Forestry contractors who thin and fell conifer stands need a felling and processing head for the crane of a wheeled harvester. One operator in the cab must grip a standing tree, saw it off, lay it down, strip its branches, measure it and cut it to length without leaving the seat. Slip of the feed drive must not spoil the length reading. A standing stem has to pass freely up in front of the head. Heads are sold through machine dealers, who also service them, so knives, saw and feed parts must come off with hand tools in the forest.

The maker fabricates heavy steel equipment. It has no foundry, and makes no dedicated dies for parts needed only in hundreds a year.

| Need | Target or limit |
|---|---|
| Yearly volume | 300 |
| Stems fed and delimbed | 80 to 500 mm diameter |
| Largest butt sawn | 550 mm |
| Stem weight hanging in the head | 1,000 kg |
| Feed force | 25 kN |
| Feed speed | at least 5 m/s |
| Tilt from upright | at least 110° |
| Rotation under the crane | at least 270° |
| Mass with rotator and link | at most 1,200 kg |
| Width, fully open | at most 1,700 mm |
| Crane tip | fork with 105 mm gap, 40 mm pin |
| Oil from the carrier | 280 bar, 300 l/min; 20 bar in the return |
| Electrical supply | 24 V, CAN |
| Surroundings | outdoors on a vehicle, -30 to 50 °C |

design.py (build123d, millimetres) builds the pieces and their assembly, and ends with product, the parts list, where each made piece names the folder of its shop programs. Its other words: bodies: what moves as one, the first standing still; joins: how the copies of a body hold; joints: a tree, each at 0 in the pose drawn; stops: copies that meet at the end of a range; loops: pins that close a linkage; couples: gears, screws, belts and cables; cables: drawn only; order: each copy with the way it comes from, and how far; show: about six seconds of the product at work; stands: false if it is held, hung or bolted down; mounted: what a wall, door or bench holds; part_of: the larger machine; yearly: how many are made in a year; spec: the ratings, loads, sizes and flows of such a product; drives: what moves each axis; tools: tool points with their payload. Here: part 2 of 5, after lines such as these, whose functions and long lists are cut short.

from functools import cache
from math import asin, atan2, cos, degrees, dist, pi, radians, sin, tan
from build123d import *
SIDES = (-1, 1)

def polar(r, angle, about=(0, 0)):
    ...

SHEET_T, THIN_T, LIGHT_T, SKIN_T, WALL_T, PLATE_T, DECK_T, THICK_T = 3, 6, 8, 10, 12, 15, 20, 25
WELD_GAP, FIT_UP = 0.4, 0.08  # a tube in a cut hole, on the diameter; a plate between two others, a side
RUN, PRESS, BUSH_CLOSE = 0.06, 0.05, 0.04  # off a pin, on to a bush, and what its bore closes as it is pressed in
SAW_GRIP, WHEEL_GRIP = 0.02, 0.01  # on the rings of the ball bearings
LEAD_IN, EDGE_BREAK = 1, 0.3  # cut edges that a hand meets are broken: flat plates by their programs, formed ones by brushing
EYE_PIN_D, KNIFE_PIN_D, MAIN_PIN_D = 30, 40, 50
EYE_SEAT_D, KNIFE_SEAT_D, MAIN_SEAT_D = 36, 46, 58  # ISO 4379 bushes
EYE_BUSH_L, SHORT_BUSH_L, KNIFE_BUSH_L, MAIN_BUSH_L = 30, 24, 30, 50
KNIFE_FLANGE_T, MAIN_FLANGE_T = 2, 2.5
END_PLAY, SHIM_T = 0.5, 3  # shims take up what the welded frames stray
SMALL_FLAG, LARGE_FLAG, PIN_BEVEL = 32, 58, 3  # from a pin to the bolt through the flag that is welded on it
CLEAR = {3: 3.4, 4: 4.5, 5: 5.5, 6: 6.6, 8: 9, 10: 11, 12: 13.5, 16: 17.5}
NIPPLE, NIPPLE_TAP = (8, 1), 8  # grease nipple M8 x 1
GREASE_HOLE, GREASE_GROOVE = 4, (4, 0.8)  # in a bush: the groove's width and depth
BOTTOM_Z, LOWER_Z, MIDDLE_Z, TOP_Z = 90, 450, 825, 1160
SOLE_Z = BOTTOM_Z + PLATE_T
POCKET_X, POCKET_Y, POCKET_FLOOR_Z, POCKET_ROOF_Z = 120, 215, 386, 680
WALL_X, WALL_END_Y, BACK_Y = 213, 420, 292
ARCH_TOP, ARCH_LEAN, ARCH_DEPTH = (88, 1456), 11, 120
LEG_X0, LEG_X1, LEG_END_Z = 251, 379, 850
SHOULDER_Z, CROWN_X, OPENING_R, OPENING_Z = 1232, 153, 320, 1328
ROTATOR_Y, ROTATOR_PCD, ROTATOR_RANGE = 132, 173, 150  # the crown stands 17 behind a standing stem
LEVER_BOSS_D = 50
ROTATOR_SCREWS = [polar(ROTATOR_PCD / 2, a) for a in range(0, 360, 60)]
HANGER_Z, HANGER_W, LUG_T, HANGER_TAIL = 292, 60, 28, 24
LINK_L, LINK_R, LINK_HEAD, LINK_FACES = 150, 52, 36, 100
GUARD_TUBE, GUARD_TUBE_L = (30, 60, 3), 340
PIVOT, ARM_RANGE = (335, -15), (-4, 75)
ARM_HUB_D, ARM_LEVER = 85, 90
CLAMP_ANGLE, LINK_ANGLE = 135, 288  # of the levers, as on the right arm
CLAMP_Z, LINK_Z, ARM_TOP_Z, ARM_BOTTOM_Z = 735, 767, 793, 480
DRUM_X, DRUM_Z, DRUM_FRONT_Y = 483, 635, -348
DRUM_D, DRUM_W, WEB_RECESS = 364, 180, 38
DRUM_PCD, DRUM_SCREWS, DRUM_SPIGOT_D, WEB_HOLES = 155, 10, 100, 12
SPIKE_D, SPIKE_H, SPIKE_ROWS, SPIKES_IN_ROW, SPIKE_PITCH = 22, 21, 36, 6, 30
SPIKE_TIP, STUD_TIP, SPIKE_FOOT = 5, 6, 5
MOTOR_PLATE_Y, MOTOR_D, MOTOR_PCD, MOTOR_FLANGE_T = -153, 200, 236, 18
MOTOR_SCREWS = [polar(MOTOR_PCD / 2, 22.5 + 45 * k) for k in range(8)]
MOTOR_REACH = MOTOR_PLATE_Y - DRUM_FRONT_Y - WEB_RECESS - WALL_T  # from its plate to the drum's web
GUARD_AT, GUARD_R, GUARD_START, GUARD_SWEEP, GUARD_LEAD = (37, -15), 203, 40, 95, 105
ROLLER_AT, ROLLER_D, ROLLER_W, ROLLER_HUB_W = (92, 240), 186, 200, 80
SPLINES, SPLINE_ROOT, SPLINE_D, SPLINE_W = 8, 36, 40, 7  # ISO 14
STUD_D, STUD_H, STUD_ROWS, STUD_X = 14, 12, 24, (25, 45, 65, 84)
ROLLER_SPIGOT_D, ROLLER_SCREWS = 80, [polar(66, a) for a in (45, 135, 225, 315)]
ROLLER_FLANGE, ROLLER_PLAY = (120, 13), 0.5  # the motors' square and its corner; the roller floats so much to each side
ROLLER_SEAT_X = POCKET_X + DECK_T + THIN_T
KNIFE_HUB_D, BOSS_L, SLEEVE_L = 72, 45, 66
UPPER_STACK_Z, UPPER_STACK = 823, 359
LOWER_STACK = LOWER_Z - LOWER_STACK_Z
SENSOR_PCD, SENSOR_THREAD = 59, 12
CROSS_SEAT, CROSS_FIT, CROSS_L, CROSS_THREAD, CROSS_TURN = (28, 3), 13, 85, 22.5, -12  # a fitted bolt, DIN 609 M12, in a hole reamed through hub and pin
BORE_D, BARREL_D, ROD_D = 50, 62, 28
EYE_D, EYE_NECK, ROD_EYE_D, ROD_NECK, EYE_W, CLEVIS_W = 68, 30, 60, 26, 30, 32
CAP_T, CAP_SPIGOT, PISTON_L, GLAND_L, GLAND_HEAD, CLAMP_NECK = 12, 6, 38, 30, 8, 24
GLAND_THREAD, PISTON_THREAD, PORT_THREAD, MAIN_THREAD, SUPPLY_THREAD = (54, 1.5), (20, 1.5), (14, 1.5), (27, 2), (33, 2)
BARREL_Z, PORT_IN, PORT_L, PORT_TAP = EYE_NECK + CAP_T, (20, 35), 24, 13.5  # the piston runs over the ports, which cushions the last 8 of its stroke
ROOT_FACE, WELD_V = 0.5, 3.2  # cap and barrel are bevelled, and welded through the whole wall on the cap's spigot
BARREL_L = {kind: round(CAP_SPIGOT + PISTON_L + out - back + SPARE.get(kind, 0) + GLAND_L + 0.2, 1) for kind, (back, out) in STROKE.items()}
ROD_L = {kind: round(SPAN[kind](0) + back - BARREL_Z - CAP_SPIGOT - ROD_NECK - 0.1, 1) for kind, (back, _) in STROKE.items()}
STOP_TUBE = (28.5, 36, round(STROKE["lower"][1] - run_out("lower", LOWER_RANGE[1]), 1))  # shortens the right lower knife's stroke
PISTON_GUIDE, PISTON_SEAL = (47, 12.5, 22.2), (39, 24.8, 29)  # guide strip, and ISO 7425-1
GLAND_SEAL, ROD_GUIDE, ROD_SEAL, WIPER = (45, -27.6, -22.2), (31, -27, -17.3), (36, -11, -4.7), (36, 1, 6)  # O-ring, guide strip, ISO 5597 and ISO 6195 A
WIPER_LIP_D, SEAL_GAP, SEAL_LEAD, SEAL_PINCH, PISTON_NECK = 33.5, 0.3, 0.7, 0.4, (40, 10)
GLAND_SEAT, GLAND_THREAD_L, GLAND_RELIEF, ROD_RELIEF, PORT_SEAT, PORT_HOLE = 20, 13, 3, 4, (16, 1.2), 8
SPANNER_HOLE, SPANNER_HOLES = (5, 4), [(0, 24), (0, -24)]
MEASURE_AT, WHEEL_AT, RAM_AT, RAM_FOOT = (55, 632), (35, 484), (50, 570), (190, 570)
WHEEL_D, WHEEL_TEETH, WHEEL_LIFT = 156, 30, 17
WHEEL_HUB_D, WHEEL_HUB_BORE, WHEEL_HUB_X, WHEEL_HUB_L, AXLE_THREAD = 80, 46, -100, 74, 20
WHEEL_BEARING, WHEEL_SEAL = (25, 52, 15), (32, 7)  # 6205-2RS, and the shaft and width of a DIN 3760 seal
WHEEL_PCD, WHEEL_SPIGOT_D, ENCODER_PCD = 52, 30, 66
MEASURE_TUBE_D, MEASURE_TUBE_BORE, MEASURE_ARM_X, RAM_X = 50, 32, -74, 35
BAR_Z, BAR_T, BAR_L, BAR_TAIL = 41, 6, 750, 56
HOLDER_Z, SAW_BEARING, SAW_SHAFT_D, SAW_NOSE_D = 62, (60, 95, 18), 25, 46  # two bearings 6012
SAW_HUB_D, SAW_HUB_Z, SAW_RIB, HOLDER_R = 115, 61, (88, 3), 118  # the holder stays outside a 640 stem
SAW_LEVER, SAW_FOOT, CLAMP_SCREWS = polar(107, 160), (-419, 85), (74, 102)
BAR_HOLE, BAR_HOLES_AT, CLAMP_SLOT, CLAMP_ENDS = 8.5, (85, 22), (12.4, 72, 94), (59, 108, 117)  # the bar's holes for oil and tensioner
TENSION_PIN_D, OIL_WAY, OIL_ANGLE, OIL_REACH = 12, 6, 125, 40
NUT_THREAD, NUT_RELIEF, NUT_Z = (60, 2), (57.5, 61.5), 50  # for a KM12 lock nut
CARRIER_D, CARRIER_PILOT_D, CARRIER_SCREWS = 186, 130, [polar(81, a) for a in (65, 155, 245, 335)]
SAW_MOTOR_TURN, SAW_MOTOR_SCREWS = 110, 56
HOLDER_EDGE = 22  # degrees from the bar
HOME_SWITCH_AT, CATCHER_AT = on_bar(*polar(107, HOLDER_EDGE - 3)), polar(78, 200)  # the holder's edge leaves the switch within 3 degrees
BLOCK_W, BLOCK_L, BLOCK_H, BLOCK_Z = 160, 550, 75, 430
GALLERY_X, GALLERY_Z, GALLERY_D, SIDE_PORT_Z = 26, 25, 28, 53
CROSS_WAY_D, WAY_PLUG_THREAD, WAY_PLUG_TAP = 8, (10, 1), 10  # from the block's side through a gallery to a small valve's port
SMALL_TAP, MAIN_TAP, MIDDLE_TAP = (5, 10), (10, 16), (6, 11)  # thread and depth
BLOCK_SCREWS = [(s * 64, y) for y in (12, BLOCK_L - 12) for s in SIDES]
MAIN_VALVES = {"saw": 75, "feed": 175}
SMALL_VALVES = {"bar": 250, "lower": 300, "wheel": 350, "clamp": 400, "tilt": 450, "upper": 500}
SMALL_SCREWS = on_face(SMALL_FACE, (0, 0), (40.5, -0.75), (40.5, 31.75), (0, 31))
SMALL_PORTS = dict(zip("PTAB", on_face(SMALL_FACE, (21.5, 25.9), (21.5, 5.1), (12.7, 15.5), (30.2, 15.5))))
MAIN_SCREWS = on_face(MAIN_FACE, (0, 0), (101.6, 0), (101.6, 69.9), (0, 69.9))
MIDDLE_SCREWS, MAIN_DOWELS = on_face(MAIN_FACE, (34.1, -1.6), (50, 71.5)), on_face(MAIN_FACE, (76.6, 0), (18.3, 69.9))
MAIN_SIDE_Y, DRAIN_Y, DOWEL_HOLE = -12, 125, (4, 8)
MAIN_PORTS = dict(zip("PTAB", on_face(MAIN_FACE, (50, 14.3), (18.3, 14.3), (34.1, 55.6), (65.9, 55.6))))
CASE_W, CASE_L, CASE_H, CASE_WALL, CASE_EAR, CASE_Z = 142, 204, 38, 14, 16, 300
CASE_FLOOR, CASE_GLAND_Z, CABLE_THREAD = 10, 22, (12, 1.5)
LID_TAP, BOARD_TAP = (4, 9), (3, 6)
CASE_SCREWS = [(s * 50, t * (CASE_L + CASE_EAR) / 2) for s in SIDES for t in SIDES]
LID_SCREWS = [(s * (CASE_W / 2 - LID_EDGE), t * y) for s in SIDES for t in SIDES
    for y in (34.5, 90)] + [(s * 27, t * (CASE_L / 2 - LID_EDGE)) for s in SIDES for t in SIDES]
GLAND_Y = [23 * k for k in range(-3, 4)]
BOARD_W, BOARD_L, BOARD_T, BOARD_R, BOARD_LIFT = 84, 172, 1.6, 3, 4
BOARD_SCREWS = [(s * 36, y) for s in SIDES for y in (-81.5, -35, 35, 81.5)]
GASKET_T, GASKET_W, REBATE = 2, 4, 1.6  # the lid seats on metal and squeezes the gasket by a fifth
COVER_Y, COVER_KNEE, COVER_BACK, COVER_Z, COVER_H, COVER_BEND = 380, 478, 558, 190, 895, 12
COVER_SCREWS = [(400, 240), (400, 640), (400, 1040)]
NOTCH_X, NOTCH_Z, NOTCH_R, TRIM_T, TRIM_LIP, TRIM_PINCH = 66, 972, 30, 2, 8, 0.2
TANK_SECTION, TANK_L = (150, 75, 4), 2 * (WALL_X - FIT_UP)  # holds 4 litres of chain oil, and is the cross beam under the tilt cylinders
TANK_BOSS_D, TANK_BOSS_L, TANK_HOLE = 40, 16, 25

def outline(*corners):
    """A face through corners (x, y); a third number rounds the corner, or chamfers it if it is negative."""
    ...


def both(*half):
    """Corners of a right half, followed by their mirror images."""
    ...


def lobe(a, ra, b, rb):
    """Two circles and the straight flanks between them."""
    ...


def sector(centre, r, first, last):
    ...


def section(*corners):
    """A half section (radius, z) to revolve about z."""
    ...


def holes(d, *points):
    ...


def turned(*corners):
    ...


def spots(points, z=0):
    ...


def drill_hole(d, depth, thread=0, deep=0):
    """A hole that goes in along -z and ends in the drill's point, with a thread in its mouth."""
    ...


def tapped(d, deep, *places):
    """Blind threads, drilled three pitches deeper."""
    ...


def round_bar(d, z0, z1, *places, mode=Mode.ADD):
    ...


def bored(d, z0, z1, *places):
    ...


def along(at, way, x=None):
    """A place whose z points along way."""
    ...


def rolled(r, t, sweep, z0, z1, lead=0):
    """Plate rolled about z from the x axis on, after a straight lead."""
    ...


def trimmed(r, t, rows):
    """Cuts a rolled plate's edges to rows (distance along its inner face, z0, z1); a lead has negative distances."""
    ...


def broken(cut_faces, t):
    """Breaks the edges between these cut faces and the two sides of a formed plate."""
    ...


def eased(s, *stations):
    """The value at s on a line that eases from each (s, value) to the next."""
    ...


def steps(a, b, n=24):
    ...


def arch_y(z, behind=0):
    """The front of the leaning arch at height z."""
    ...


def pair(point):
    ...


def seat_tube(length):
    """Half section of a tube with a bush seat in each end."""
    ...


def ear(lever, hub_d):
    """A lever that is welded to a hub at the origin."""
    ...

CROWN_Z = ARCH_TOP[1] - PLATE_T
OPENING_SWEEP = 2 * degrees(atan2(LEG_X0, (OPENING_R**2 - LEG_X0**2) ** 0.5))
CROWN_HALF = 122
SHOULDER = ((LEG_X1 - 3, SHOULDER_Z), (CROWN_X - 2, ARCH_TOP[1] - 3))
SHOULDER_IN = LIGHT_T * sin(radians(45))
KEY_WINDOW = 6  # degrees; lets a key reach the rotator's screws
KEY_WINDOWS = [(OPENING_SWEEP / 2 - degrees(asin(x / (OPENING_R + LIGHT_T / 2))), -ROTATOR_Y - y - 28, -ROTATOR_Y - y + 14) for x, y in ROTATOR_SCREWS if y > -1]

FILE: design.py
@cache
def make_arch_band():
    z = lambda s, r: OPENING_Z - OPENING_R + r * cos(s / OPENING_R - radians(OPENING_SWEEP / 2))
    rows = [(s, -arch_y(z(s, OPENING_R + LIGHT_T), SKIN_T + ARCH_DEPTH) + 0.2, -arch_y(z(s, OPENING_R), SKIN_T) - 0.2)
        for s in steps(-3, OPENING_R * radians(OPENING_SWEEP) + 3)]
    with BuildPart() as band:
        rolled(OPENING_R, LIGHT_T, OPENING_SWEEP, -300, 0)
        trimmed(OPENING_R, LIGHT_T, rows)
        for angle, z0, z1 in KEY_WINDOWS:
            add(Rot(0, 0, angle - KEY_WINDOW / 2) * Solid.revolve(section((OPENING_R - 1, z0), (OPENING_R + 9, z0), (OPENING_R + 9, z1), (OPENING_R - 1, z1)),
                KEY_WINDOW, Axis.Z), mode=Mode.SUBTRACT)
    return band.part


@cache
def make_crown():
    front, back = arch_y(CROWN_Z, SKIN_T) - ROTATOR_Y, arch_y(ARCH_TOP[1], SKIN_T + ARCH_DEPTH) - ROTATOR_Y
    side = SHOULDER[1][0] - SHOULDER_IN + EDGE_BREAK * sin(radians(45))  # meets the shoulder plate's broken edge
    with BuildPart() as crown:
        with BuildSketch():
            add(outline(*both((CROWN_HALF - 1, front), (side, front), (side, back), (CROWN_HALF - 1, back), (CROWN_HALF - 1, back + 12))))
            Circle(CROWN_HALF - 1)
            holes(CLEAR[16], *ROTATOR_SCREWS)
            holes(70, (0, 0))  # takes the rotator's pilot
        extrude(amount=PLATE_T)
    return crown.part


SPACER_L = (LEG_X1 - LEG_X0 - CLEVIS_W) / 2 - PLATE_T


@cache
def make_lever_boss():
    r, bore = LEVER_BOSS_D / 2, EYE_PIN_D / 2
    with BuildPart() as boss:  # bears the pin close beside the rod's eye
        revolve(section((bore, 0), (r, 0), (r, SPACER_L, -LEAD_IN), (bore, SPACER_L, -LEAD_IN)), Axis.Z)
    return boss.part


@cache
def make_leg_guard():
    w, h, t = GUARD_TUBE
    with BuildPart() as tube:
        with BuildSketch():
            RectangleRounded(w, h, 2 * t)
            RectangleRounded(w - 2 * t, h - 2 * t, t, mode=Mode.SUBTRACT)
        extrude(amount=GUARD_TUBE_L)
        chamfer(tube.faces().filter_by(Plane.XY).edges(), EDGE_BREAK)
    return tube.part


def link_blank():
    with BuildSketch() as sketch:
        add(outline(*both((LINK_R, -LINK_R, LINK_R), (LINK_R, LINK_L + LINK_HEAD))))
        holes(MAIN_SEAT_D, (0, 0))
    return sketch.sketch


CRANE_EYE = along((0, LINK_L, HANGER_W / 2), (1, 0, 0))
CRANE_NIPPLE = along((0, LINK_L + LINK_HEAD, HANGER_W / 2), (0, 1, 0))


@cache
def make_crane_link():
    with BuildPart() as link:  # its pins cross, so that the head hangs plumb
        extrude(link_blank(), HANGER_W)
        with Locations(*pair((LINK_FACES / 2 + 5, LINK_L, HANGER_W / 2))):
            Box(10, 2 * LINK_HEAD, HANGER_W, mode=Mode.SUBTRACT)
        bored(KNIFE_SEAT_D, -LINK_R, LINK_R, CRANE_EYE)
        bored(NIPPLE[0], -LINK_HEAD, 1, CRANE_NIPPLE)
    return link.part


# ---- Roller arms, drums and centre roller

ARM_HUB_Z = LOWER_Z + DECK_T + END_PLAY + MAIN_FLANGE_T
ARM_HUB_L = MIDDLE_Z - END_PLAY - SHIM_T - MAIN_FLANGE_T - ARM_HUB_Z
ARM_FRONT = MOTOR_PLATE_Y + DECK_T - PIVOT[1]
ARM_OUT, ARM_NOTCH_Z, ARM_LIFT_HOLE = 256, 743, (24, (146, 2))
CLAMP_PIN, LINK_PIN = polar(ARM_LEVER, CLAMP_ANGLE), polar(ARM_LEVER, LINK_ANGLE)


@cache
def make_arm_hub():
    with BuildPart() as hub:
        revolve(seat_tube(ARM_HUB_L), Axis.Z)
        bored(NIPPLE[0], 20, 50, along((0, 0, ARM_HUB_L / 2), (1, 0, 0)))
    return hub.part


def arm_plan(*more):
    with BuildSketch() as sketch:
        add(outline((0, -30), (10, ARM_FRONT), (ARM_OUT + 6, ARM_FRONT), (ARM_OUT + 6, -20, 30), (222, 52, 30), (80, 52, 40), (20, 30)))
        for face in more:
            add(face)
        holes(ARM_HUB_D + WELD_GAP, (0, 0))
    return sketch.sketch


@cache
def make_arm_bottom():
    with BuildPart() as plate:
        extrude(arm_plan(), WALL_T)
    return plate.part


@cache
def make_left_arm_top():
    with BuildPart() as plate:
        with BuildSketch():
            add(arm_plan(lobe((14, -50), 18, LINK_PIN, 28)))
            holes(EYE_PIN_D, LINK_PIN)
            holes(*ARM_LIFT_HOLE)
            holes(8, polar(SMALL_FLAG, 30, LINK_PIN))
        extrude(amount=PLATE_T)
    return plate.part


@cache
def make_right_arm_top():
    with BuildPart() as plate:
        with BuildSketch():
            add(arm_plan(lobe((0, 0), 54, CLAMP_PIN, 27)))
            holes(EYE_PIN_D, CLAMP_PIN)
            holes(*ARM_LIFT_HOLE)
        extrude(amount=PLATE_T)
    return plate.part


@cache
def make_arm_ear():
    with BuildPart() as part:
        extrude(ear(ARM_LEVER, ARM_HUB_D), PLATE_T)
    return part.part


@cache
def make_arm_web():
    hub = -((ARM_HUB_D / 2) ** 2 - WALL_T**2) ** 0.5
    with BuildPart() as web:
        with BuildSketch():
            add(outline((ARM_FRONT, ARM_BOTTOM_Z + WALL_T), (hub, ARM_BOTTOM_Z + WALL_T), (hub, ARM_NOTCH_Z), (ARM_FRONT, ARM_NOTCH_Z)))
        extrude(amount=WALL_T)
    return web.part


@cache
def make_arm_side():
    with BuildPart() as side:
        with BuildSketch():
            add(outline((ARM_FRONT, ARM_BOTTOM_Z + WALL_T), (-25, ARM_BOTTOM_Z + WALL_T), (-25, ARM_TOP_Z), (ARM_FRONT, ARM_TOP_Z)))
        extrude(amount=LIGHT_T)
    return side.part


@cache
def make_motor_plate():
    on_guard = lambda angle: polar(GUARD_R - 0.1, angle, GUARD_AT)
    knee = on_guard(GUARD_START)
    peak = polar(GUARD_LEAD, GUARD_START + 90, knee)
    top = ARM_TOP_Z + PLATE_T - DRUM_Z
    with BuildPart() as plate:
        with BuildSketch():
            add(outline((-140, ARM_BOTTOM_Z - DRUM_Z, 10), (125, ARM_BOTTOM_Z - DRUM_Z, 10), (150, -75, 30), on_guard(-22), GUARD_AT, knee, peak,
                (98, top, 10), (-84, top, 6), (-84, ARM_NOTCH_Z - DRUM_Z, 6), (-140, ARM_NOTCH_Z - DRUM_Z, 6)))
            add(sector(GUARD_AT, GUARD_R - 0.1, -22, GUARD_START))
            holes(MOTOR_D, (0, 0))
            holes(16, *MOTOR_SCREWS)
            holes(46, polar(186, 8))
        extrude(amount=DECK_T)
    return plate.part


@cache
def make_right_guard():
    length = GUARD_R * radians(GUARD_SWEEP)
    deep = MOTOR_PLATE_Y - DRUM_FRONT_Y + DECK_T - 12
    front = lambda s: eased(s, (-2 * GUARD_LEAD, -0.55 * deep), (70, deep + 1), (length - 90, deep + 1), (length + 60, deep - 75))
    with BuildPart() as guard:
        rolled(GUARD_R, WALL_T, GUARD_SWEEP, 0, deep, GUARD_LEAD)
        trimmed(GUARD_R, WALL_T, [(s, eased(s, (215, -2), (length + 10, 95)), front(s)) for s in steps(-GUARD_LEAD - 3, length + 3)])
        broken(guard.faces().sort_by(SortBy.AREA)[:-4], WALL_T)  # all but the two sides of its lead and its arc
        mirror(about=Plane.XZ, mode=Mode.REPLACE)
    return guard.part


@cache
def make_left_guard():
    with BuildPart() as guard:
        add(make_right_guard())
        mirror(about=Plane.XZ, mode=Mode.REPLACE)
    return guard.part


LINK_ENDS = [(-PIVOT[0] - LINK_PIN[0], PIVOT[1] + LINK_PIN[1]), (PIVOT[0] + CLAMP_PIN[0], PIVOT[1] + CLAMP_PIN[1])]
LINK_EYE_R = 30
LINK_GREASE = [Pos(*end, THICK_T / 2) * Rot(0, 0, angle) for end, angle in zip(LINK_ENDS, (-70, 80))]  # x points to the nipple


@cache
def make_timing_link():
    (x0, y0), (x1, y1) = LINK_ENDS
    with BuildPart() as link:
        with BuildSketch():  # widest at the knee, where the pins' line passes farthest outside it
            add(outline((x0 + 6, y0 - 24), (-304, -93, 100), (-243, -80, 55), (-200, 16, 75), (x1 - 90, 24, 300), (x1, y1 - 22), (x1, y1 + 22),
                (x1 - 150, 92, 300), (-238, 122, 140), (-287, -52, 52), (x0 - 6, y0 + 20)))
            with Locations(*LINK_ENDS):
                Circle(LINK_EYE_R)
            holes(EYE_SEAT_D, *LINK_ENDS)
        extrude(amount=THICK_T)
        bored(NIPPLE[0], 0, LINK_EYE_R + 1, *(eye * Rot(0, 90, 0) for eye in LINK_GREASE))
    return link.part


@cache
def make_drum_shell():
    with BuildPart() as shell:  # rolled, with a welded seam
        rolled(DRUM_D / 2 - SKIN_T, SKIN_T, 360, 0, DRUM_W)
        broken(shell.faces().filter_by(Plane.XY), SKIN_T)
    return shell.part


@cache
def make_drum_web():
    with BuildPart() as web:
        with BuildSketch():
            Circle(DRUM_D / 2 - SKIN_T - WELD_GAP / 2)
            holes(DRUM_SPIGOT_D, (0, 0))
            with PolarLocations(DRUM_PCD / 2, DRUM_SCREWS):
                Circle(CLEAR[16] / 2, mode=Mode.SUBTRACT)
            with PolarLocations(0, WEB_HOLES):
                add(outline((100, 0, 9), (147, -24, 11), (147, 24, 11)), mode=Mode.SUBTRACT)
        extrude(amount=WALL_T)
    return web.part


@cache
def make_spike():
    with BuildPart() as spike:  # stud-welded
        revolve(section((0, 0), (SPIKE_D / 2, 0), (SPIKE_D / 2, SPIKE_FOOT), (SPIKE_TIP / 2, SPIKE_H), (0, SPIKE_H)), Axis.Z)
    return spike.part


@cache
def make_stud():
    with BuildPart() as stud:  # stud-welded
        revolve(section((0, 0), (STUD_D / 2, 0), (STUD_D / 2, SPIKE_FOOT), (STUD_TIP / 2, STUD_H), (0, STUD_H)), Axis.Z)
    return stud.part


def splines(play=0):
    """The star of the splines' flanks and tips."""
    r, w = (SPLINE_D - 4 * play) / 2, (SPLINE_W - play) / 2
    tooth = lambda a: [polar(w, a - 90, polar(r, a)), polar(w, a + 90, polar(r, a)), polar(w / sin(pi / SPLINES), a + 180 / SPLINES)]
    return [corner for k in range(SPLINES) for corner in tooth(360 * k / SPLINES)]


@cache
def make_centre_roller():
    r, w, hub, bore = ROLLER_D / 2, ROLLER_W / 2, ROLLER_HUB_W / 2, SPLINE_ROOT / 2
    half = [(bore, hub, -LEAD_IN), (r - 14, hub), (r - 14, w, -LEAD_IN), (r, w, -LEAD_IN), (r, 15), (r + 6, 11)]
    with BuildPart() as roller:
        revolve(section(*half, *((c[0], -c[1], *c[2:]) for c in reversed(half))), Axis.Z)
        extrude(outline(*splines()), w, both=True, mode=Mode.SUBTRACT)
    return roller.part


# ---- Pins, bushes and flags. Each bush is fed by a grease nipple


def pin(d, length, flag_t=0):
    """A hardened and ground pin that hangs from z = 0; above that it is bevelled for the weld to its flag, which comes before the hardening."""
    r = (d - RUN) / 2
    revolve(section((0, flag_t), (r, flag_t, -(PIN_BEVEL if flag_t else LEAD_IN)), (r, -length, -LEAD_IN), (0, -length)), Axis.Z)


def grease_way(end, depth):
    """From a nipple in a pin's end to its side."""
    add(end * drill_hole(NIPPLE[0] - NIPPLE[1], depth + GREASE_HOLE, NIPPLE[0], NIPPLE_TAP), mode=Mode.SUBTRACT)
    bored(GREASE_HOLE, 0, 30, end * along((0, 0, -depth), (1, 0, 0)))


EYE_PIN_L = CLEVIS_W + 2 * PLATE_T
CLAMP_PIN_Z = CLAMP_Z - EYE_PIN_L / 2
MEASURE_PIN_L, TILT_PIN_L = 2 * (POCKET_X + DECK_T), LEG_X1 - LEG_X0 + MAIN_BUSH_L + 8


@cache
def make_eye_pin():
    with BuildPart() as part:
        pin(EYE_PIN_D, EYE_PIN_L, THIN_T)
    return part.part


@cache
def make_clamp_pin():
    with BuildPart() as part:
        pin(EYE_PIN_D, ARM_TOP_Z + PLATE_T - CLAMP_PIN_Z, THIN_T)
    return part.part


@cache
def make_lever_pin():
    with BuildPart() as part:
        pin(EYE_PIN_D, LEG_X1 - LEG_X0, THIN_T)
    return part.part


@cache
def make_measuring_pin():
    with BuildPart() as part:
        pin(EYE_PIN_D, MEASURE_PIN_L, THIN_T)
    return part.part


@cache
def make_arm_pin():
    with BuildPart() as part:
        pin(MAIN_PIN_D, MIDDLE_Z + DECK_T - LOWER_Z - 1, LIGHT_T)
    return part.part


@cache
def make_tilt_pin():
    with BuildPart() as part:
        pin(MAIN_PIN_D, TILT_PIN_L, LIGHT_T)
    return part.part


HANGER_PIN_L = HANGER_W + 2 * (MAIN_FLANGE_T + END_PLAY + LUG_T)
HANGER_CROSS = along((0, 0, -HANGER_PIN_L - HANGER_TAIL / 2), (1, 0, 0))  # a bolt through its tail is its second lock


@cache
def make_hanger_pin():
    with BuildPart() as part:
        pin(MAIN_PIN_D, HANGER_PIN_L + HANGER_TAIL, LIGHT_T)
        grease_way(Pos(0, 0, LIGHT_T), LIGHT_T + HANGER_PIN_L / 2)
        bored(CLEAR[10], -30, 30, HANGER_CROSS)
    return part.part


PIN_SHORT = 10  # a knife's pin ends this far inside its bosses
PIN_FOOT, FOOT_GREASE = along((0, 0, 2 * PIN_SHORT - LOWER_STACK), (0, 0, -1), (1, 0, 0)), BOSS_L - PIN_SHORT - KNIFE_BUSH_L / 2


def knife_pin(stack):
    pin(KNIFE_PIN_D, stack - 2 * PIN_SHORT)
    bored(CROSS_FIT, -30, 30, along((0, 0, PIN_SHORT - stack / 2), (1, 0, 0)))


@cache
def make_upper_pin():
    with BuildPart() as part:
        knife_pin(UPPER_STACK)
        tapped(8, 16, Location())
    return part.part


@cache
def make_lower_pin():
    with BuildPart() as part:
        knife_pin(LOWER_STACK)
        grease_way(PIN_FOOT, FOOT_GREASE)
    return part.part


def flanged(bore, seat, length, flange_d, flange_t):
    """Half section of a bush whose flange lies on z = 0."""
    r, inner = (seat + PRESS) / 2, (bore + BUSH_CLOSE) / 2
    return section((inner, -length, -0.5), (r, -length, -0.5), (r, 0), (flange_d / 2, 0), (flange_d / 2, flange_t), (inner, flange_t, -0.5))


def greased(bore, z):
    """A groove round a bush's bore, and the hole toward +x that feeds it."""
    wide, deep = GREASE_GROOVE
    bored(bore + 2 * deep, z - wide / 2, z + wide / 2)
    bored(GREASE_HOLE - 1, 0, bore, along((0, 0, z), (1, 0, 0)))


@cache
def make_knife_bush():
    with BuildPart() as bush:
        revolve(flanged(KNIFE_PIN_D, KNIFE_SEAT_D, KNIFE_BUSH_L, 60, KNIFE_FLANGE_T), Axis.Z)
        greased(KNIFE_PIN_D, -KNIFE_BUSH_L / 2)
    return bush.part


@cache
def make_main_bush():
    with BuildPart() as bush:
        revolve(flanged(MAIN_PIN_D, MAIN_SEAT_D, MAIN_BUSH_L, 76, MAIN_FLANGE_T), Axis.Z)
    return bush.part


@cache
def make_link_bush():
    with BuildPart() as bush:
        revolve(flanged(MAIN_PIN_D, MAIN_SEAT_D, HANGER_W / 2 - 2, 76, MAIN_FLANGE_T), Axis.Z)
    return bush.part


def plain_bush(length):
    r, inner, z = (EYE_SEAT_D + PRESS) / 2, (EYE_PIN_D + BUSH_CLOSE) / 2, length / 2
    revolve(section((inner, -z, -0.5), (r, -z, -0.5), (r, z, -0.5), (inner, z, -0.5)), Axis.Z)
    greased(EYE_PIN_D, 0)


@cache
def make_eye_bush():
    with BuildPart() as bush:
        plain_bush(EYE_BUSH_L)
    return bush.part


@cache
def make_short_bush():
    with BuildPart() as bush:
        plain_bush(SHORT_BUSH_L)
    return bush.part


@cache
def make_small_flag():
    with BuildPart() as flag:
        with BuildSketch():
            add(lobe((0, 0), 21.5, (SMALL_FLAG, 0), 10.5))
            holes(EYE_PIN_D + WELD_GAP / 2, (0, 0))
            holes(CLEAR[8], (SMALL_FLAG, 0))
        extrude(amount=THIN_T)
    return flag.part


@cache
def make_large_flag():
    with BuildPart() as flag:
        with BuildSketch():
            add(lobe((0, 0), 34, (LARGE_FLAG, 0), 16))
            holes(MAIN_PIN_D + WELD_GAP / 2, (0, 0))
            holes(CLEAR[12], (LARGE_FLAG, 0))
        extrude(amount=LIGHT_T)
    return flag.part


# ---- Cylinders: along z from the foot's pin, ports toward +x


EYE_GREASE, ROD_GREASE = -60, -90  # degrees from an eye's flat to its nipple


def rim_at(d, angle):
    return along((*polar(d / 2, angle), 0), (*polar(1, angle), 0))


def flatted_ring(d, bore, width, neck, grease):
    """An eye about z, with a flat toward +x that is welded to a cap or rod."""
    revolve(section((bore / 2, -width / 2, -0.5), (d / 2, -width / 2, -0.5), (d / 2, width / 2, -0.5), (bore / 2, width / 2, -0.5)), Axis.Z)
    with Locations((neck + 10, 0)):
        Box(20, d, width + 2, mode=Mode.SUBTRACT)
    bored(NIPPLE[0], -d / 2, 1, rim_at(d, grease))


@cache
def make_eye():
    with BuildPart() as eye:
        flatted_ring(EYE_D, EYE_SEAT_D, EYE_W, EYE_NECK, EYE_GREASE)
    return eye.part


@cache
def make_rod_eye():
    with BuildPart() as eye:
        flatted_ring(ROD_EYE_D, EYE_SEAT_D, EYE_W, ROD_NECK, ROD_GREASE)
    return eye.part


@cache
def make_sleeve_eye():
    with BuildPart() as eye:
        flatted_ring(KNIFE_HUB_D, KNIFE_SEAT_D, SLEEVE_L, EYE_NECK, ROD_GREASE)
    return eye.part


@cache
def make_cylinder_cap():
    with BuildPart() as cap:
        revolve(section((0, 0), (BARREL_D / 2, 0, -LEAD_IN), (BARREL_D / 2, CAP_T - WELD_V), (BORE_D / 2 + ROOT_FACE, CAP_T), (BORE_D / 2 - 0.1, CAP_T),
            (BORE_D / 2 - 0.1, CAP_T + CAP_SPIGOT, -LEAD_IN), (0, CAP_T + CAP_SPIGOT)), Axis.Z)
    return cap.part


@cache
def make_cylinder_neck():
    with BuildPart() as neck:  # keeps the clamp cylinder's cap clear of the arm's ears; friction welded at both ends
        round_bar(ROD_D, 0, CLAMP_NECK)
    return neck.part


def ports_z(length):
    return PORT_IN[0], length - PORT_IN[1]


def tube(length):
    r, bore, thread = BARREL_D / 2, BORE_D / 2, GLAND_THREAD[0] / 2
    revolve(section((bore, 0), (bore + ROOT_FACE, 0), (r, WELD_V), (r, length), (thread, length),
        (thread, length - GLAND_SEAT), (bore, length - GLAND_SEAT, -SEAL_LEAD)), Axis.Z)
    for z in ports_z(length):
        port = along((0, 0, z), (1, 0, 0))
        bored(PORT_SEAT[0], r - PORT_SEAT[1], r + 1, port)
        bored(PORT_HOLE, 0, r, port)


@cache
def make_upper_barrel():
    with BuildPart() as part:
        tube(BARREL_L["upper"])
    return part.part


@cache
def make_lower_barrel():
    with BuildPart() as part:
        tube(BARREL_L["lower"])
    return part.part


@cache
def make_tilt_barrel():
    with BuildPart() as part:
        tube(BARREL_L["tilt"])
    return part.part


@cache
def make_clamp_barrel():
    with BuildPart() as part:
        tube(BARREL_L["clamp"])
    return part.part


@cache
def make_port_boss():
    r, foot = 10.8, PORT_SEAT[0] / 2 - PORT_SEAT[1] - 0.1
    with BuildPart() as boss:  # its cone is filled with weld, so that its floor braces the barrel round the hole
        revolve(section((PORT_HOLE / 2, 0), (foot, 0), (r, r - foot), (r, PORT_L, -0.5), (PORT_HOLE / 2, PORT_L)), Axis.Z)
        add(Pos(0, 0, PORT_L) * drill_hole(PORT_THREAD[0] - PORT_THREAD[1], PORT_TAP + 3, PORT_THREAD[0], PORT_TAP), mode=Mode.SUBTRACT)
    return boss.part


def rod(length):
    """From the piston's back at z = 0 to the eye, which is friction welded on over the rod's whole section."""
    r, thread = (ROD_D - RUN) / 2, PISTON_THREAD[0] / 2
    revolve(section((0, 1), (thread, 1, -LEAD_IN), (thread, PISTON_L - ROD_RELIEF), (thread - 1.3, PISTON_L - ROD_RELIEF),
        (thread - 1.3, PISTON_L), (r, PISTON_L, -LEAD_IN), (r, length), (0, length)), Axis.Z)


@cache
def make_upper_rod():
    with BuildPart() as part:
        rod(ROD_L["upper"])
    return part.part


@cache
def make_lower_rod():
    with BuildPart() as part:
        rod(ROD_L["lower"])
    return part.part


@cache
def make_tilt_rod():
    with BuildPart() as part:
        rod(ROD_L["tilt"])
    return part.part


@cache
def make_clamp_rod():
    with BuildPart() as part:
        rod(ROD_L["clamp"])
    return part.part


@cache
def make_stop_tube():
    with BuildPart() as part:
        ring(*STOP_TUBE)
    return part.part


def groove(rim, floor_d, z0, z1):
    """Corners of a seal's groove, in rising z."""
    return [(rim, z0), (floor_d / 2, z0), (floor_d / 2, z1), (rim, z1)]


@cache
def make_piston():
    r, thread, neck = (BORE_D - SEAL_GAP) / 2, PISTON_THREAD[0] / 2, PISTON_NECK[0] / 2
    with BuildPart() as piston:
        revolve(section((thread, 0), (neck, 0), (neck, PISTON_NECK[1]), (r, PISTON_NECK[1], -LEAD_IN), *groove(r, *PISTON_GUIDE), *groove(r, *PISTON_SEAL),
            (r, PISTON_L, -2), (thread, PISTON_L)), Axis.Z)
    return piston.part


@cache
def make_gland():
    r, thread, bore, start = (BORE_D - 0.1) / 2, GLAND_THREAD[0] / 2, (ROD_D + SEAL_GAP) / 2, -GLAND_THREAD_L - GLAND_RELIEF
    outside = [(r, -GLAND_L, -LEAD_IN), *groove(r, *GLAND_SEAL), (r, start - 2), (thread, start), (thread, -GLAND_RELIEF),
        (thread - 1.3, -GLAND_RELIEF), (thread - 1.3, 0), (BARREL_D / 2, 0), (BARREL_D / 2, GLAND_HEAD, -LEAD_IN)]
    inside = [(bore, -GLAND_L, -0.5), *groove(bore, *ROD_GUIDE), *groove(bore, *ROD_SEAL), *groove(bore, *WIPER)[:3], (WIPER_LIP_D / 2, WIPER[2]), (WIPER_LIP_D / 2, GLAND_HEAD)]
    with BuildPart() as gland:
        revolve(section(*outside, *reversed(inside)), Axis.Z)
        add([spot * drill_hole(*SPANNER_HOLE) for spot in spots(SPANNER_HOLES, GLAND_HEAD)], mode=Mode.SUBTRACT)  # for a pin spanner
    return gland.part


# ---- Measuring wheel

MEASURE_TUBE_L = 2 * (POCKET_X - 1)
MEASURE_NIPPLES = (SHORT_BUSH_L / 2, MEASURE_TUBE_L / 2, MEASURE_TUBE_L - SHORT_BUSH_L / 2)


@cache
def make_measuring_tube():
    r, seat, deep = MEASURE_TUBE_D / 2, EYE_SEAT_D / 2, SHORT_BUSH_L
    with BuildPart() as part:
        revolve(section((seat, 0, -0.5), (r, 0), (r, MEASURE_TUBE_L), (seat, MEASURE_TUBE_L, -0.5), (seat, MEASURE_TUBE_L - deep),
            (MEASURE_TUBE_BORE / 2, MEASURE_TUBE_L - deep), (MEASURE_TUBE_BORE / 2, deep), (seat, deep)), Axis.Z)
        bored(NIPPLE[0], 10, 30, *(along((0, 0, z), (1, 0, 0)) for z in MEASURE_NIPPLES))
    return part.part


@cache
def make_measuring_arm():
    with BuildPart() as arm:
        with BuildSketch():
            add(lobe(MEASURE_AT, 22, WHEEL_AT, 34))
            holes(MEASURE_TUBE_D + WELD_GAP, MEASURE_AT)
            holes(WHEEL_HUB_D + WELD_GAP, WHEEL_AT)
        extrude(amount=THICK_T)
    return arm.part


@cache
def make_ram_lever():
    with BuildPart() as lever:
        with BuildSketch():
            add(lobe(MEASURE_AT, 22, RAM_AT, 15))
            holes(MEASURE_TUBE_D + WELD_GAP, MEASURE_AT)
            holes(12, RAM_AT)
        extrude(amount=DECK_T)
    return lever.part


ENCODER_SCREWS = [polar(ENCODER_PCD / 2, a) for a in (0, 120, 240)]
BEARING_IN, BEARING_FLOAT = 10, 0.2  # room for the encoder's magnet, and behind the near bearing's outer ring
BEARING_OUT = WHEEL_HUB_L - WHEEL_SEAL[1] - 1  # the shaft seal lies beyond
BEARING_GAP = BEARING_OUT - BEARING_IN - 2 * WHEEL_BEARING[2]


@cache
def make_wheel_hub():
    r, seat, w = WHEEL_HUB_D / 2, (WHEEL_BEARING[1] - WHEEL_GRIP) / 2, WHEEL_BEARING[2]
    with BuildPart() as hub:
        revolve(section((seat, 0, -0.5), (r, 0, -LEAD_IN), (r, WHEEL_HUB_L, -LEAD_IN), (seat, WHEEL_HUB_L, -0.5), (seat, BEARING_OUT - w),
            (WHEEL_HUB_BORE / 2, BEARING_OUT - w), (WHEEL_HUB_BORE / 2, BEARING_IN + w + BEARING_FLOAT), (seat, BEARING_IN + w + BEARING_FLOAT)), Axis.Z)
        tapped(5, SENSOR_THREAD, *(along((*p, 0), (0, 0, -1)) for p in ENCODER_SCREWS))
    return hub.part


@cache
def make_bearing_spacer():
    with BuildPart() as spacer:  # takes the clamping past the balls
        ring(WHEEL_BEARING[0] + 1, 32, BEARING_GAP)
    return spacer.part


AXLE_FLANGE_Z, WHEEL_Z = WHEEL_HUB_L + 2, -WHEEL_HUB_X - WALL_T / 2
WHEEL_SCREWS = [polar(WHEEL_PCD / 2, a) for a in (45, 135, 225, 315)]


@cache
def make_wheel_axle():
    r, spigot = (WHEEL_BEARING[0] + WHEEL_GRIP) / 2, (WHEEL_SPIGOT_D - RUN) / 2
    with BuildPart() as axle:
        revolve(section((0, BEARING_IN + 0.5), (r, BEARING_IN + 0.5, -0.5), (r, BEARING_OUT), (WHEEL_SEAL[0] / 2, BEARING_OUT, -0.5), (WHEEL_SEAL[0] / 2, AXLE_FLANGE_Z),
            (44, AXLE_FLANGE_Z, -LEAD_IN), (44, WHEEL_Z, -LEAD_IN), (spigot, WHEEL_Z), (spigot, WHEEL_Z + 10, -LEAD_IN), (0, WHEEL_Z + 10)), Axis.Z)
        tapped(10, AXLE_THREAD, along((0, 0, BEARING_IN + 0.5), (0, 0, -1)))
        bored(8, AXLE_FLANGE_Z, WHEEL_Z, *spots(WHEEL_SCREWS))
    return axle.part


@cache
def make_measuring_wheel():
    step, corners = 360 / WHEEL_TEETH, []
    for k in range(WHEEL_TEETH):
        corners += [polar(WHEEL_D / 2, k * step - 0.8), polar(WHEEL_D / 2, k * step + 0.8), (*polar(WHEEL_D / 2 - 11, (k + 0.5) * step), 3)]
    with BuildPart() as wheel:
        with BuildSketch():
            add(outline(*corners))
            holes(WHEEL_SPIGOT_D, (0, 0))
            holes(CLEAR[8], *WHEEL_SCREWS)
        extrude(amount=WALL_T)
    return wheel.part


# ---- Saw unit: z as in the product, x along the parked bar

SAW_BEARINGS_Z, SAW_HUB_L = (SAW_HUB_Z, SAW_HUB_Z + SAW_BEARING[2] + SAW_RIB[1]), 2 * SAW_BEARING[2] + SAW_RIB[1]
SAW_SEAT_D, SAW_SEAT_Z, PILOT_Z = SAW_BEARING[1] - SAW_GRIP, SAW_HUB_Z + SAW_HUB_L, SOLE_Z - 3
CARRIER_TOP_Z = SOLE_Z + PLATE_T
MOTOR_TAPS = [polar(SAW_MOTOR_SCREWS, SAW_MOTOR_TURN + s * 90) for s in SIDES]


@cache
def make_saw_carrier():
    r, bore, pilot = SAW_BEARING[0] / 2, SAW_NOSE_D / 2, (CARRIER_PILOT_D - RUN) / 2
    journal = [(r, NUT_Z, -LEAD_IN), (r, NUT_RELIEF[0]), (r - 1.6, NUT_RELIEF[0]), (r - 1.6, NUT_RELIEF[1]), (r, NUT_RELIEF[1]), (r, SAW_SEAT_Z)]
    with BuildPart() as carrier:
        revolve(section((bore, NUT_Z, -0.5), *journal, (34, SAW_SEAT_Z), (34, PILOT_Z), (pilot, PILOT_Z, -0.5), (pilot, SOLE_Z), (CARRIER_D / 2, SOLE_Z, -LEAD_IN),
            (CARRIER_D / 2, CARRIER_TOP_Z, -LEAD_IN), (bore, CARRIER_TOP_Z, -LEAD_IN)), Axis.Z)
        for d, points in ((CLEAR[10], CARRIER_SCREWS), (12, MOTOR_TAPS)):
            bored(d, PILOT_Z, CARRIER_TOP_Z, *spots(points))
    return carrier.part


@cache
def make_holder_hub():
    r, seat, rib, w = SAW_HUB_D / 2, SAW_SEAT_D / 2, SAW_RIB[0] / 2, SAW_BEARING[2]
    with BuildPart() as hub:  # the rib between the two outer rings holds it both ways
        revolve(section((seat, 0, -0.3), (r, 0, -LEAD_IN), (r, SAW_HUB_L, -LEAD_IN), (seat, SAW_HUB_L, -0.3), (seat, SAW_HUB_L - w), (rib, SAW_HUB_L - w), (rib, w), (seat, w)), Axis.Z)
    return hub.part

@cache
def make_saw_spacer():
    with BuildPart() as spacer:
        ring(SAW_BEARING[0] + 0.5, 68, SAW_RIB[1])
    return spacer.part


OIL_MOUTH = polar(OIL_REACH, OIL_ANGLE, BAR_HOLES_AT)
OIL_PORT = along((*OIL_MOUTH, THICK_T / 2), (*polar(1, OIL_ANGLE), 0))


@cache
def make_bar_holder():
    with BuildPart() as holder:
        with BuildSketch():
            Circle(SAW_HUB_D / 2 + 14)
            add(sector((0, 0), HOLDER_R, -HOLDER_EDGE, HOLDER_EDGE))
            add(outline((0, 0), polar(66, -70), polar(HOLDER_R, -HOLDER_EDGE), polar(96, HOLDER_EDGE), polar(13, OIL_ANGLE - 90, OIL_MOUTH), polar(16, OIL_ANGLE + 90, OIL_MOUTH)))
            add(lobe((0, 0), 52, SAW_LEVER, 18))
            add(lobe((0, 0), 50, CATCHER_AT, 15))
            holes(SAW_HUB_D + WELD_GAP, (0, 0))
            holes(12, *((x, 0) for x in CLAMP_SCREWS), SAW_LEVER, CATCHER_AT)
        extrude(amount=THICK_T)
        # Chain oil goes in at the edge, and down through the upper clamp's slot into the bar
        add(OIL_PORT * drill_hole(PORT_THREAD[0] - PORT_THREAD[1], PORT_TAP + 3, PORT_THREAD[0], PORT_TAP), mode=Mode.SUBTRACT)
        add([OIL_PORT * drill_hole(OIL_WAY, OIL_REACH), Pos(*BAR_HOLES_AT) * Rot(180, 0, 0) * drill_hole(OIL_WAY, THICK_T / 2 + 2)], mode=Mode.SUBTRACT)
    return holder.part


def clamp_plate():
    back, shoulder, front = CLAMP_ENDS
    with BuildSketch() as sketch:
        add(outline((back, -36, 4), (shoulder, -36, 4), (shoulder, -14), (front, -14, 3), (front, 14, 3), (shoulder, 14), (shoulder, 36, 4), (back, 36, 4)))
        holes(CLEAR[12], *((x, 0) for x in CLAMP_SCREWS))
    return sketch.sketch


TENSION_PIN = Pos(BAR_HOLES_AT[0], -BAR_HOLES_AT[1])
TENSION_SCREW = along((CLAMP_ENDS[1], -BAR_HOLES_AT[1], PLATE_T / 2), (1, 0, 0))


@cache
def make_bar_clamp():
    wide, back, front = CLAMP_SLOT
    with BuildPart() as clamp:  # one slot carries the oil to the bar, and the tension pin slides in the other
        with BuildSketch():
            add(clamp_plate())
            with Locations(*(((back + front) / 2, s * BAR_HOLES_AT[1]) for s in SIDES)):
                SlotCenterToCenter(front - back, wide, mode=Mode.SUBTRACT)
        extrude(amount=PLATE_T)
        bored(CLEAR[6], front - CLAMP_ENDS[1], 1, TENSION_SCREW)
    return clamp.part


@cache
def make_bar_plate():
    with BuildPart() as plate:
        extrude(clamp_plate(), SKIN_T)
    return plate.part


@cache
def make_tension_pin():
    r, nose = TENSION_PIN_D / 2, (BAR_HOLE - 0.1) / 2
    with BuildPart() as part:  # its screw draws the bar outward, or lets it back by 12
        revolve(section((0, 1 - BAR_T), (nose, 1 - BAR_T, -0.5), (nose, 0), (r, 0), (r, PLATE_T - 0.5, -0.5), (0, PLATE_T - 0.5)), Axis.Z)
        bored(6, -r - 1, r + 1, along((0, 0, PLATE_T / 2), (1, 0, 0)))
    return part.part


# ---- Valve block, controller, oil tank and cover


# The small valves' P and T lie between the galleries: each is drilled square to the face, and met by a cross way whose mouth is plugged
CROSS_WAYS = [((s * BLOCK_W / 2, y + SMALL_PORTS[name][1], GALLERY_Z), (s, 0, 0)) for name, s in (("T", -1), ("P", 1)) for y in SMALL_VALVES.values()]


def block_bores():
    """Every passage in the valve block: (mouth, the way out of it, diameter, depth, thread, thread depth)."""
    up, bores = (0, 0, 1), []
    for s in SIDES:  # pressure runs at +x and return at -x
        for y, way in ((0, -1), (BLOCK_L, 1)):
            bores.append(((s * GALLERY_X, y, GALLERY_Z), (0, way, 0), GALLERY_D, BLOCK_L / 2 + 2, None, 0))
            bores.append(((s * GALLERY_X, y, GALLERY_Z), (0, way, 0), SUPPLY_THREAD[0] - SUPPLY_THREAD[1], 28, SUPPLY_THREAD, 20))
        bores.append(((s * BLOCK_W / 2, DRAIN_Y, SIDE_PORT_Z), (s, 0, 0), PORT_THREAD[0] - PORT_THREAD[1], BLOCK_W / 2 + 2, PORT_THREAD, 14))
    for valves, ports, d, thread in ((SMALL_VALVES, SMALL_PORTS, 7, PORT_THREAD), (MAIN_VALVES, MAIN_PORTS, 17, MAIN_THREAD)):
        for y in valves.values():
            for x, across in (ports["P"], ports["T"]):
                bores.append(((x, y + across, BLOCK_H), up, d, BLOCK_H - GALLERY_Z, None, 0))
            for name, s in (("A", -1), ("B", 1)):
                x, across = ports[name]
                bores.append(((x, y + across, BLOCK_H), up, d, BLOCK_H - SIDE_PORT_Z, None, 0))
                mouth = (s * BLOCK_W / 2, y + (0 if d < 10 else MAIN_SIDE_Y), SIDE_PORT_Z)
                bores.append((mouth, (s, 0, 0), thread[0] - thread[1], 22 if d < 10 else 26, thread, 14 if d < 10 else 18))
                bores.append((mouth, (s, 0, 0), 8 if d < 10 else 17, BLOCK_W / 2 - s * x, None, 0))
    for mouth, way in CROSS_WAYS:
        bores.append((mouth, way, WAY_PLUG_THREAD[0] - WAY_PLUG_THREAD[1], WAY_PLUG_TAP + 3, WAY_PLUG_THREAD, WAY_PLUG_TAP))
        bores.append((mouth, way, CROSS_WAY_D, (BLOCK_W + CROSS_WAY_D) / 2, None, 0))
    return bores + [((x, y + at, BLOCK_H), up, *DOWEL_HOLE, None, 0) for at in MAIN_VALVES.values() for x, y in MAIN_DOWELS]


SMALL_TAPS = [(x, y + at) for at in SMALL_VALVES.values() for x, y in SMALL_SCREWS]
MAIN_TAPS, MIDDLE_TAPS = ([(x, y + at) for at in MAIN_VALVES.values() for x, y in screws] for screws in (MAIN_SCREWS, MIDDLE_SCREWS))


@cache
def make_valve_block():
    with BuildPart() as block:
        Box(BLOCK_W, BLOCK_L, BLOCK_H, align=(Align.CENTER, Align.MIN, Align.MIN))
        add([along(at, way) * drill_hole(d, depth, thread[0] if thread else 0, deep) for at, way, d, depth, thread, deep in block_bores()], mode=Mode.SUBTRACT)
        tapped(*SMALL_TAP, *spots(SMALL_TAPS, BLOCK_H))
        tapped(*MAIN_TAP, *spots(MAIN_TAPS, BLOCK_H))
        tapped(*MIDDLE_TAP, *spots(MIDDLE_TAPS, BLOCK_H))
        bored(CLEAR[10], 0, BLOCK_H, *spots(BLOCK_SCREWS))
    return block.part


POCKET_W, POCKET_L, POCKET_R = CASE_W - 2 * CASE_WALL, CASE_L - 2 * CASE_WALL, 8.5


@cache
def make_controller_case():
    with BuildPart() as case:
        Box(CASE_W, CASE_L, CASE_H, align=(Align.CENTER, Align.CENTER, Align.MIN))
        Box(CASE_W, CASE_L + 2 * CASE_EAR, LIGHT_T, align=(Align.CENTER, Align.CENTER, Align.MIN))
        with BuildSketch(Plane.XY.offset(CASE_FLOOR)):
            RectangleRounded(POCKET_W, POCKET_L, POCKET_R)
        extrude(amount=CASE_H, mode=Mode.SUBTRACT)
        with BuildSketch(Plane.XY.offset(CASE_H - REBATE)):
            RectangleRounded(POCKET_W + 2 * GASKET_W, POCKET_L + 2 * GASKET_W, POCKET_R + GASKET_W)
        extrude(amount=REBATE, mode=Mode.SUBTRACT)
        bored(CLEAR[6], 0, LIGHT_T, *spots(CASE_SCREWS))
        tapped(*LID_TAP, *spots(LID_SCREWS, CASE_H))
        tapped(*BOARD_TAP, *spots(BOARD_SCREWS, CASE_FLOOR))
        bored(CABLE_THREAD[0], -CASE_W, CASE_W, *(along((0, y, CASE_GLAND_Z), (1, 0, 0)) for y in GLAND_Y))
    return case.part


@cache
def make_controller_lid():
    with BuildPart() as lid:
        with BuildSketch():
            RectangleRounded(CASE_W + 2, CASE_L + 2, 2)
            holes(CLEAR[4], *LID_SCREWS)
        extrude(amount=SHEET_T)
    return lid.part


@cache
def make_lid_gasket():
    wide = GASKET_W - 0.4
    with BuildPart() as gasket:
        with BuildSketch():
            RectangleRounded(POCKET_W + 2 * wide, POCKET_L + 2 * wide, POCKET_R + wide)
            RectangleRounded(POCKET_W, POCKET_L, POCKET_R, mode=Mode.SUBTRACT)
        extrude(amount=GASKET_T)
    return gasket.part


@cache
def make_controller_board():
    with BuildPart() as board:
        with BuildSketch():
            RectangleRounded(BOARD_W, BOARD_L, BOARD_R)
            holes(3.2, *BOARD_SCREWS)
        extrude(amount=BOARD_T)
    return board.part


def cover_plan(out):
    """The right half of the cover's plan, out from its inner face."""
    x, lean = WALL_X + WALL_T + out, out * tan(radians(22.5))
    return [(x, COVER_KNEE + lean, COVER_BEND + out), (WALL_X + WALL_T - COVER_BACK + COVER_KNEE + lean, COVER_BACK + out, COVER_BEND + out)]


def notch(out=0, over=1):
    """Corners of the notch that lets the cover come off with the crane's hoses in place."""
    return both((NOTCH_X + out, NOTCH_Z - COVER_Z - out, NOTCH_R + out), (NOTCH_X + out, COVER_H + over))


@cache
def make_rear_cover():
    x = WALL_X + WALL_T
    with BuildPart() as cover:
        with BuildSketch():
            add(outline(*both((x + SHEET_T, COVER_Y), *cover_plan(SHEET_T))))
            add(outline(*both((x, COVER_Y - 1), *cover_plan(0))), mode=Mode.SUBTRACT)
        extrude(amount=COVER_H)
        broken([*cover.faces().filter_by(Plane.XY), *cover.faces().group_by(Axis.Y)[0]], SHEET_T)
        for y, z in COVER_SCREWS:
            bored(CLEAR[10], -300, 300, along((0, y, z - COVER_Z), (1, 0, 0)))
        extrude(Plane.XZ.offset(-COVER_BACK - 10) * outline(*notch()), 20, mode=Mode.SUBTRACT)
    return cover.part


@cache
def make_cover_cap():
    x = NOTCH_X + TRIM_LIP + 2
    with BuildPart() as cap:
        with BuildSketch():
            add(outline((x, WALL_END_Y + 4, 8), (WALL_X + WALL_T + 1.5, WALL_END_Y + 4), *cover_plan(1.5), (x, COVER_BACK + 1.5)))
        extrude(amount=SHEET_T)
    return cap.part


TANK_PORTS = [along((-45, TANK_SECTION[1] / 2, 55), (0, 1, 0), (-1, 0, 0)), along((TANK_SECTION[0] / 2, 5, TANK_L - 90), (1, 0, 0))]  # pump and filler


@cache
def make_oil_tank():
    w, h, t = TANK_SECTION
    with BuildPart() as tank:
        with BuildSketch():
            RectangleRounded(w, h, 2 * t)
            RectangleRounded(w - 2 * t, h - 2 * t, t, mode=Mode.SUBTRACT)
        extrude(amount=TANK_L)
        bored(TANK_HOLE, -t - 1, 1, *TANK_PORTS)
    return tank.part


@cache
def make_tank_boss():
    with BuildPart() as boss:
        revolve(section((MAIN_THREAD[0] / 2, 0), (TANK_BOSS_D / 2, 0), (TANK_BOSS_D / 2, TANK_BOSS_L, -LEAD_IN), (MAIN_THREAD[0] / 2, TANK_BOSS_L)), Axis.Z)
    return boss.part


# ---- Bought units, by their outsides


@cache
def make_rotator_rotor():
    with BuildPart() as rotor:
        revolve(section((0, -10), (34.9, -10), (34.9, 0), (96, 0), (96, 40, 8), (72, 46), (72, 96), (58, 96), (58, 200), (0, 200)), Axis.Z)
        add([spot * turned((0, 0), (35, 0, 4), (35, 42, 8), (8, 42), (8, 58, -2), (0, 58)) for spot in spots(ROTATOR_SCREWS)])
        extrude([Rot(0, 0, a) * outline((60, -21), (97, -21, 8), (97, 21, 8), (60, 21)) for a in range(30, 360, 60)], 80)
        ways = [along((0, 0, z), (*polar(1, a), 0)) for a in range(30, 360, 60) for z in ((20, 62) if a % 180 == 90 else (58,))]
        round_bar(32, 90, 104, *ways)
        bored(19, 92, 105, *ways)  # through ports, plugged
        bored(16, 0, 30, *spots(ROTATOR_SCREWS))
    return rotor.part


ROTATOR_STUBS = [along((0, 0, 218), (*polar(1, a), 0)) for a in (75, 105)]
ROTATOR_PORTS = [Pos(*polar(120, a), 218) for a in (75, 105)]  # elbows turn the hoses up, clear of a standing stem


@cache
def make_rotator_stator():
    gap = HANGER_PIN_L / 2 - LUG_T
    with BuildPart() as stator:
        revolve(section((58.1, 96.1), (108, 96.1, -2), (108, 144, -2), (94, 144), (94, 200), (108, 200, -2), (108, 235, 8), (0, 235), (0, 200.1), (58.1, 200.1)), Axis.Z)
        ties = spots(polar(97, a) for a in range(15, 360, 30))
        round_bar(17, 84, 97, *ties)
        round_bar(12, 143, 201, *ties)
        bored(20, 96, 110, along((0, 0, 116), (*polar(1, -42), 0)))
        round_bar(20, 100, 120, *ROTATOR_STUBS)
        round_bar(22, -11, 30, *ROTATOR_PORTS)
        for y in (gap + LUG_T, -gap):
            extrude(Plane.XZ.offset(-y) * outline((-80, 230), (80, 230), (70, HANGER_Z + 50, 45), (-70, HANGER_Z + 50, 45)), LUG_T)
        bored(MAIN_PIN_D, -70, 70, along((0, 0, HANGER_Z), (0, 1, 0)))
        bored(12, gap, 70, along((LARGE_FLAG, 0, HANGER_Z), (0, 1, 0)))
    return stator.part


FEED_PORTS = [along((x, y, -128), (0, 0, -1)) for x, y in ((0, 38), (0, -38), (-55, 0))]  # in, out and case drain


@cache
def make_feed_motor_case():
    with BuildPart() as case:
        revolve(section((0, -128), (78, -128, 10), (78, -100), (MOTOR_D / 2 - 0.1, -92, 5), (MOTOR_D / 2 - 0.1, 0), (132, 0), (132, MOTOR_FLANGE_T, -2),
            (102, MOTOR_FLANGE_T), (98, 55, 10), (82, 75, 10), (82, MOTOR_REACH - 34), (35, MOTOR_REACH - 34), (35, 0), (0, 0)), Axis.Z)
        bored(CLEAR[16], 0, MOTOR_FLANGE_T, *spots(MOTOR_SCREWS))
        for port, d in zip(FEED_PORTS, (36, 36, 18)):
            round_bar(d, -5, 24, port)
    return case.part


DRUM_HOLES = [polar(DRUM_PCD / 2, 360 * k / DRUM_SCREWS) for k in range(DRUM_SCREWS)]


@cache
def make_feed_motor_hub():
    z = MOTOR_REACH
    with BuildPart() as hub:
        revolve(section((0, 0.1), (34.9, 0.1), (34.9, z - 33.9), (95, z - 33.9, -2), (95, z, -1), ((DRUM_SPIGOT_D - RUN) / 2, z),
            ((DRUM_SPIGOT_D - RUN) / 2, z + 17, -2), (3, z + 17), (0, z + 14)), Axis.Z)
        bored(16, z - 28, z, *spots(DRUM_HOLES))
    return hub.part


ROLLER_REACH = ROLLER_SEAT_X - ROLLER_HUB_W / 2 - ROLLER_PLAY  # from the motor's flange to the shoulder of its shaft
ROLLER_PORTS = [along((0, 44, z), (0, 1, 0)) for z in (58, 104)]
ROLLER_DRAINS = [along((s * 28, 36, 81), (0, 1, 0)) for s in SIDES]


@cache
def make_roller_motor_case():
    with BuildPart() as case:
        revolve(section((25, -ROLLER_REACH + 8), (37, -ROLLER_REACH + 8, -2), (37, -DECK_T), (ROLLER_SPIGOT_D / 2 - 0.05, -DECK_T, -1),
            (ROLLER_SPIGOT_D / 2 - 0.05, 0), (52, 0), (52, 84), (56, 84), (56, 128, 8), (0, 128), (0, -10), (25, -10)), Axis.Z)
        with BuildSketch():
            RectangleRounded(ROLLER_FLANGE[0], *ROLLER_FLANGE)
        extrude(amount=16)
        bored(CLEAR[12], 0, 16, *spots(ROLLER_SCREWS))
        for port in ROLLER_PORTS:
            round_bar(36, -5, 36, port)
        round_bar(18, 0, 30, *ROLLER_DRAINS)
    return case.part


@cache
def make_roller_motor_shaft():
    r, end = (SPLINE_ROOT - 0.1) / 2, 1 - ROLLER_SEAT_X
    with BuildPart() as shaft:
        revolve(section((0, end), (r, end, -LEAD_IN), (r, -ROLLER_REACH), (24.9, -ROLLER_REACH), (24.9, -10.1), (0, -10.1)), Axis.Z)
        extrude(Pos(0, 0, end + LEAD_IN) * outline(*splines(0.1)), -ROLLER_REACH - end - LEAD_IN)
    return shaft.part


SAW_BARREL = Rot(0, 0, SAW_MOTOR_TURN) * Pos(0, 0, 153) * Rot(0, 48, 0)
SAW_PORTS = [SAW_BARREL * along((0, s * 21, 66), (1, 0, 0.9)) for s in SIDES]
SAW_DRAIN = SAW_BARREL * along((32, 0, 34), (1, 0, 0.9))
SPROCKET_Z = NUT_Z - 17


@cache
def make_saw_motor_case():
    with BuildPart() as case:
        revolve(section((15, 56), (SAW_NOSE_D / 2 - 0.05, 56), (SAW_NOSE_D / 2 - 0.05, CARRIER_TOP_Z), (41, CARRIER_TOP_Z), (41, 150), (0, 150), (0, 125), (15, 125)),
            Axis.Z)
        for p in MOTOR_TAPS:
            extrude(Pos(0, 0, CARRIER_TOP_Z) * (lobe((0, 0), 40, p, 13) - Face(Wire.make_circle(20))), 12)
            bored(CLEAR[12], CARRIER_TOP_Z, 140, Pos(*p))
        add(SAW_BARREL * turned((0, -25), (40, -25, 24), (42, 78, 8), (0, 78)))
        for port in SAW_PORTS:
            round_bar(34, 0, 52, port)
        round_bar(18, 0, 40, SAW_DRAIN)
        bored(30, 100, 125)
    return case.part
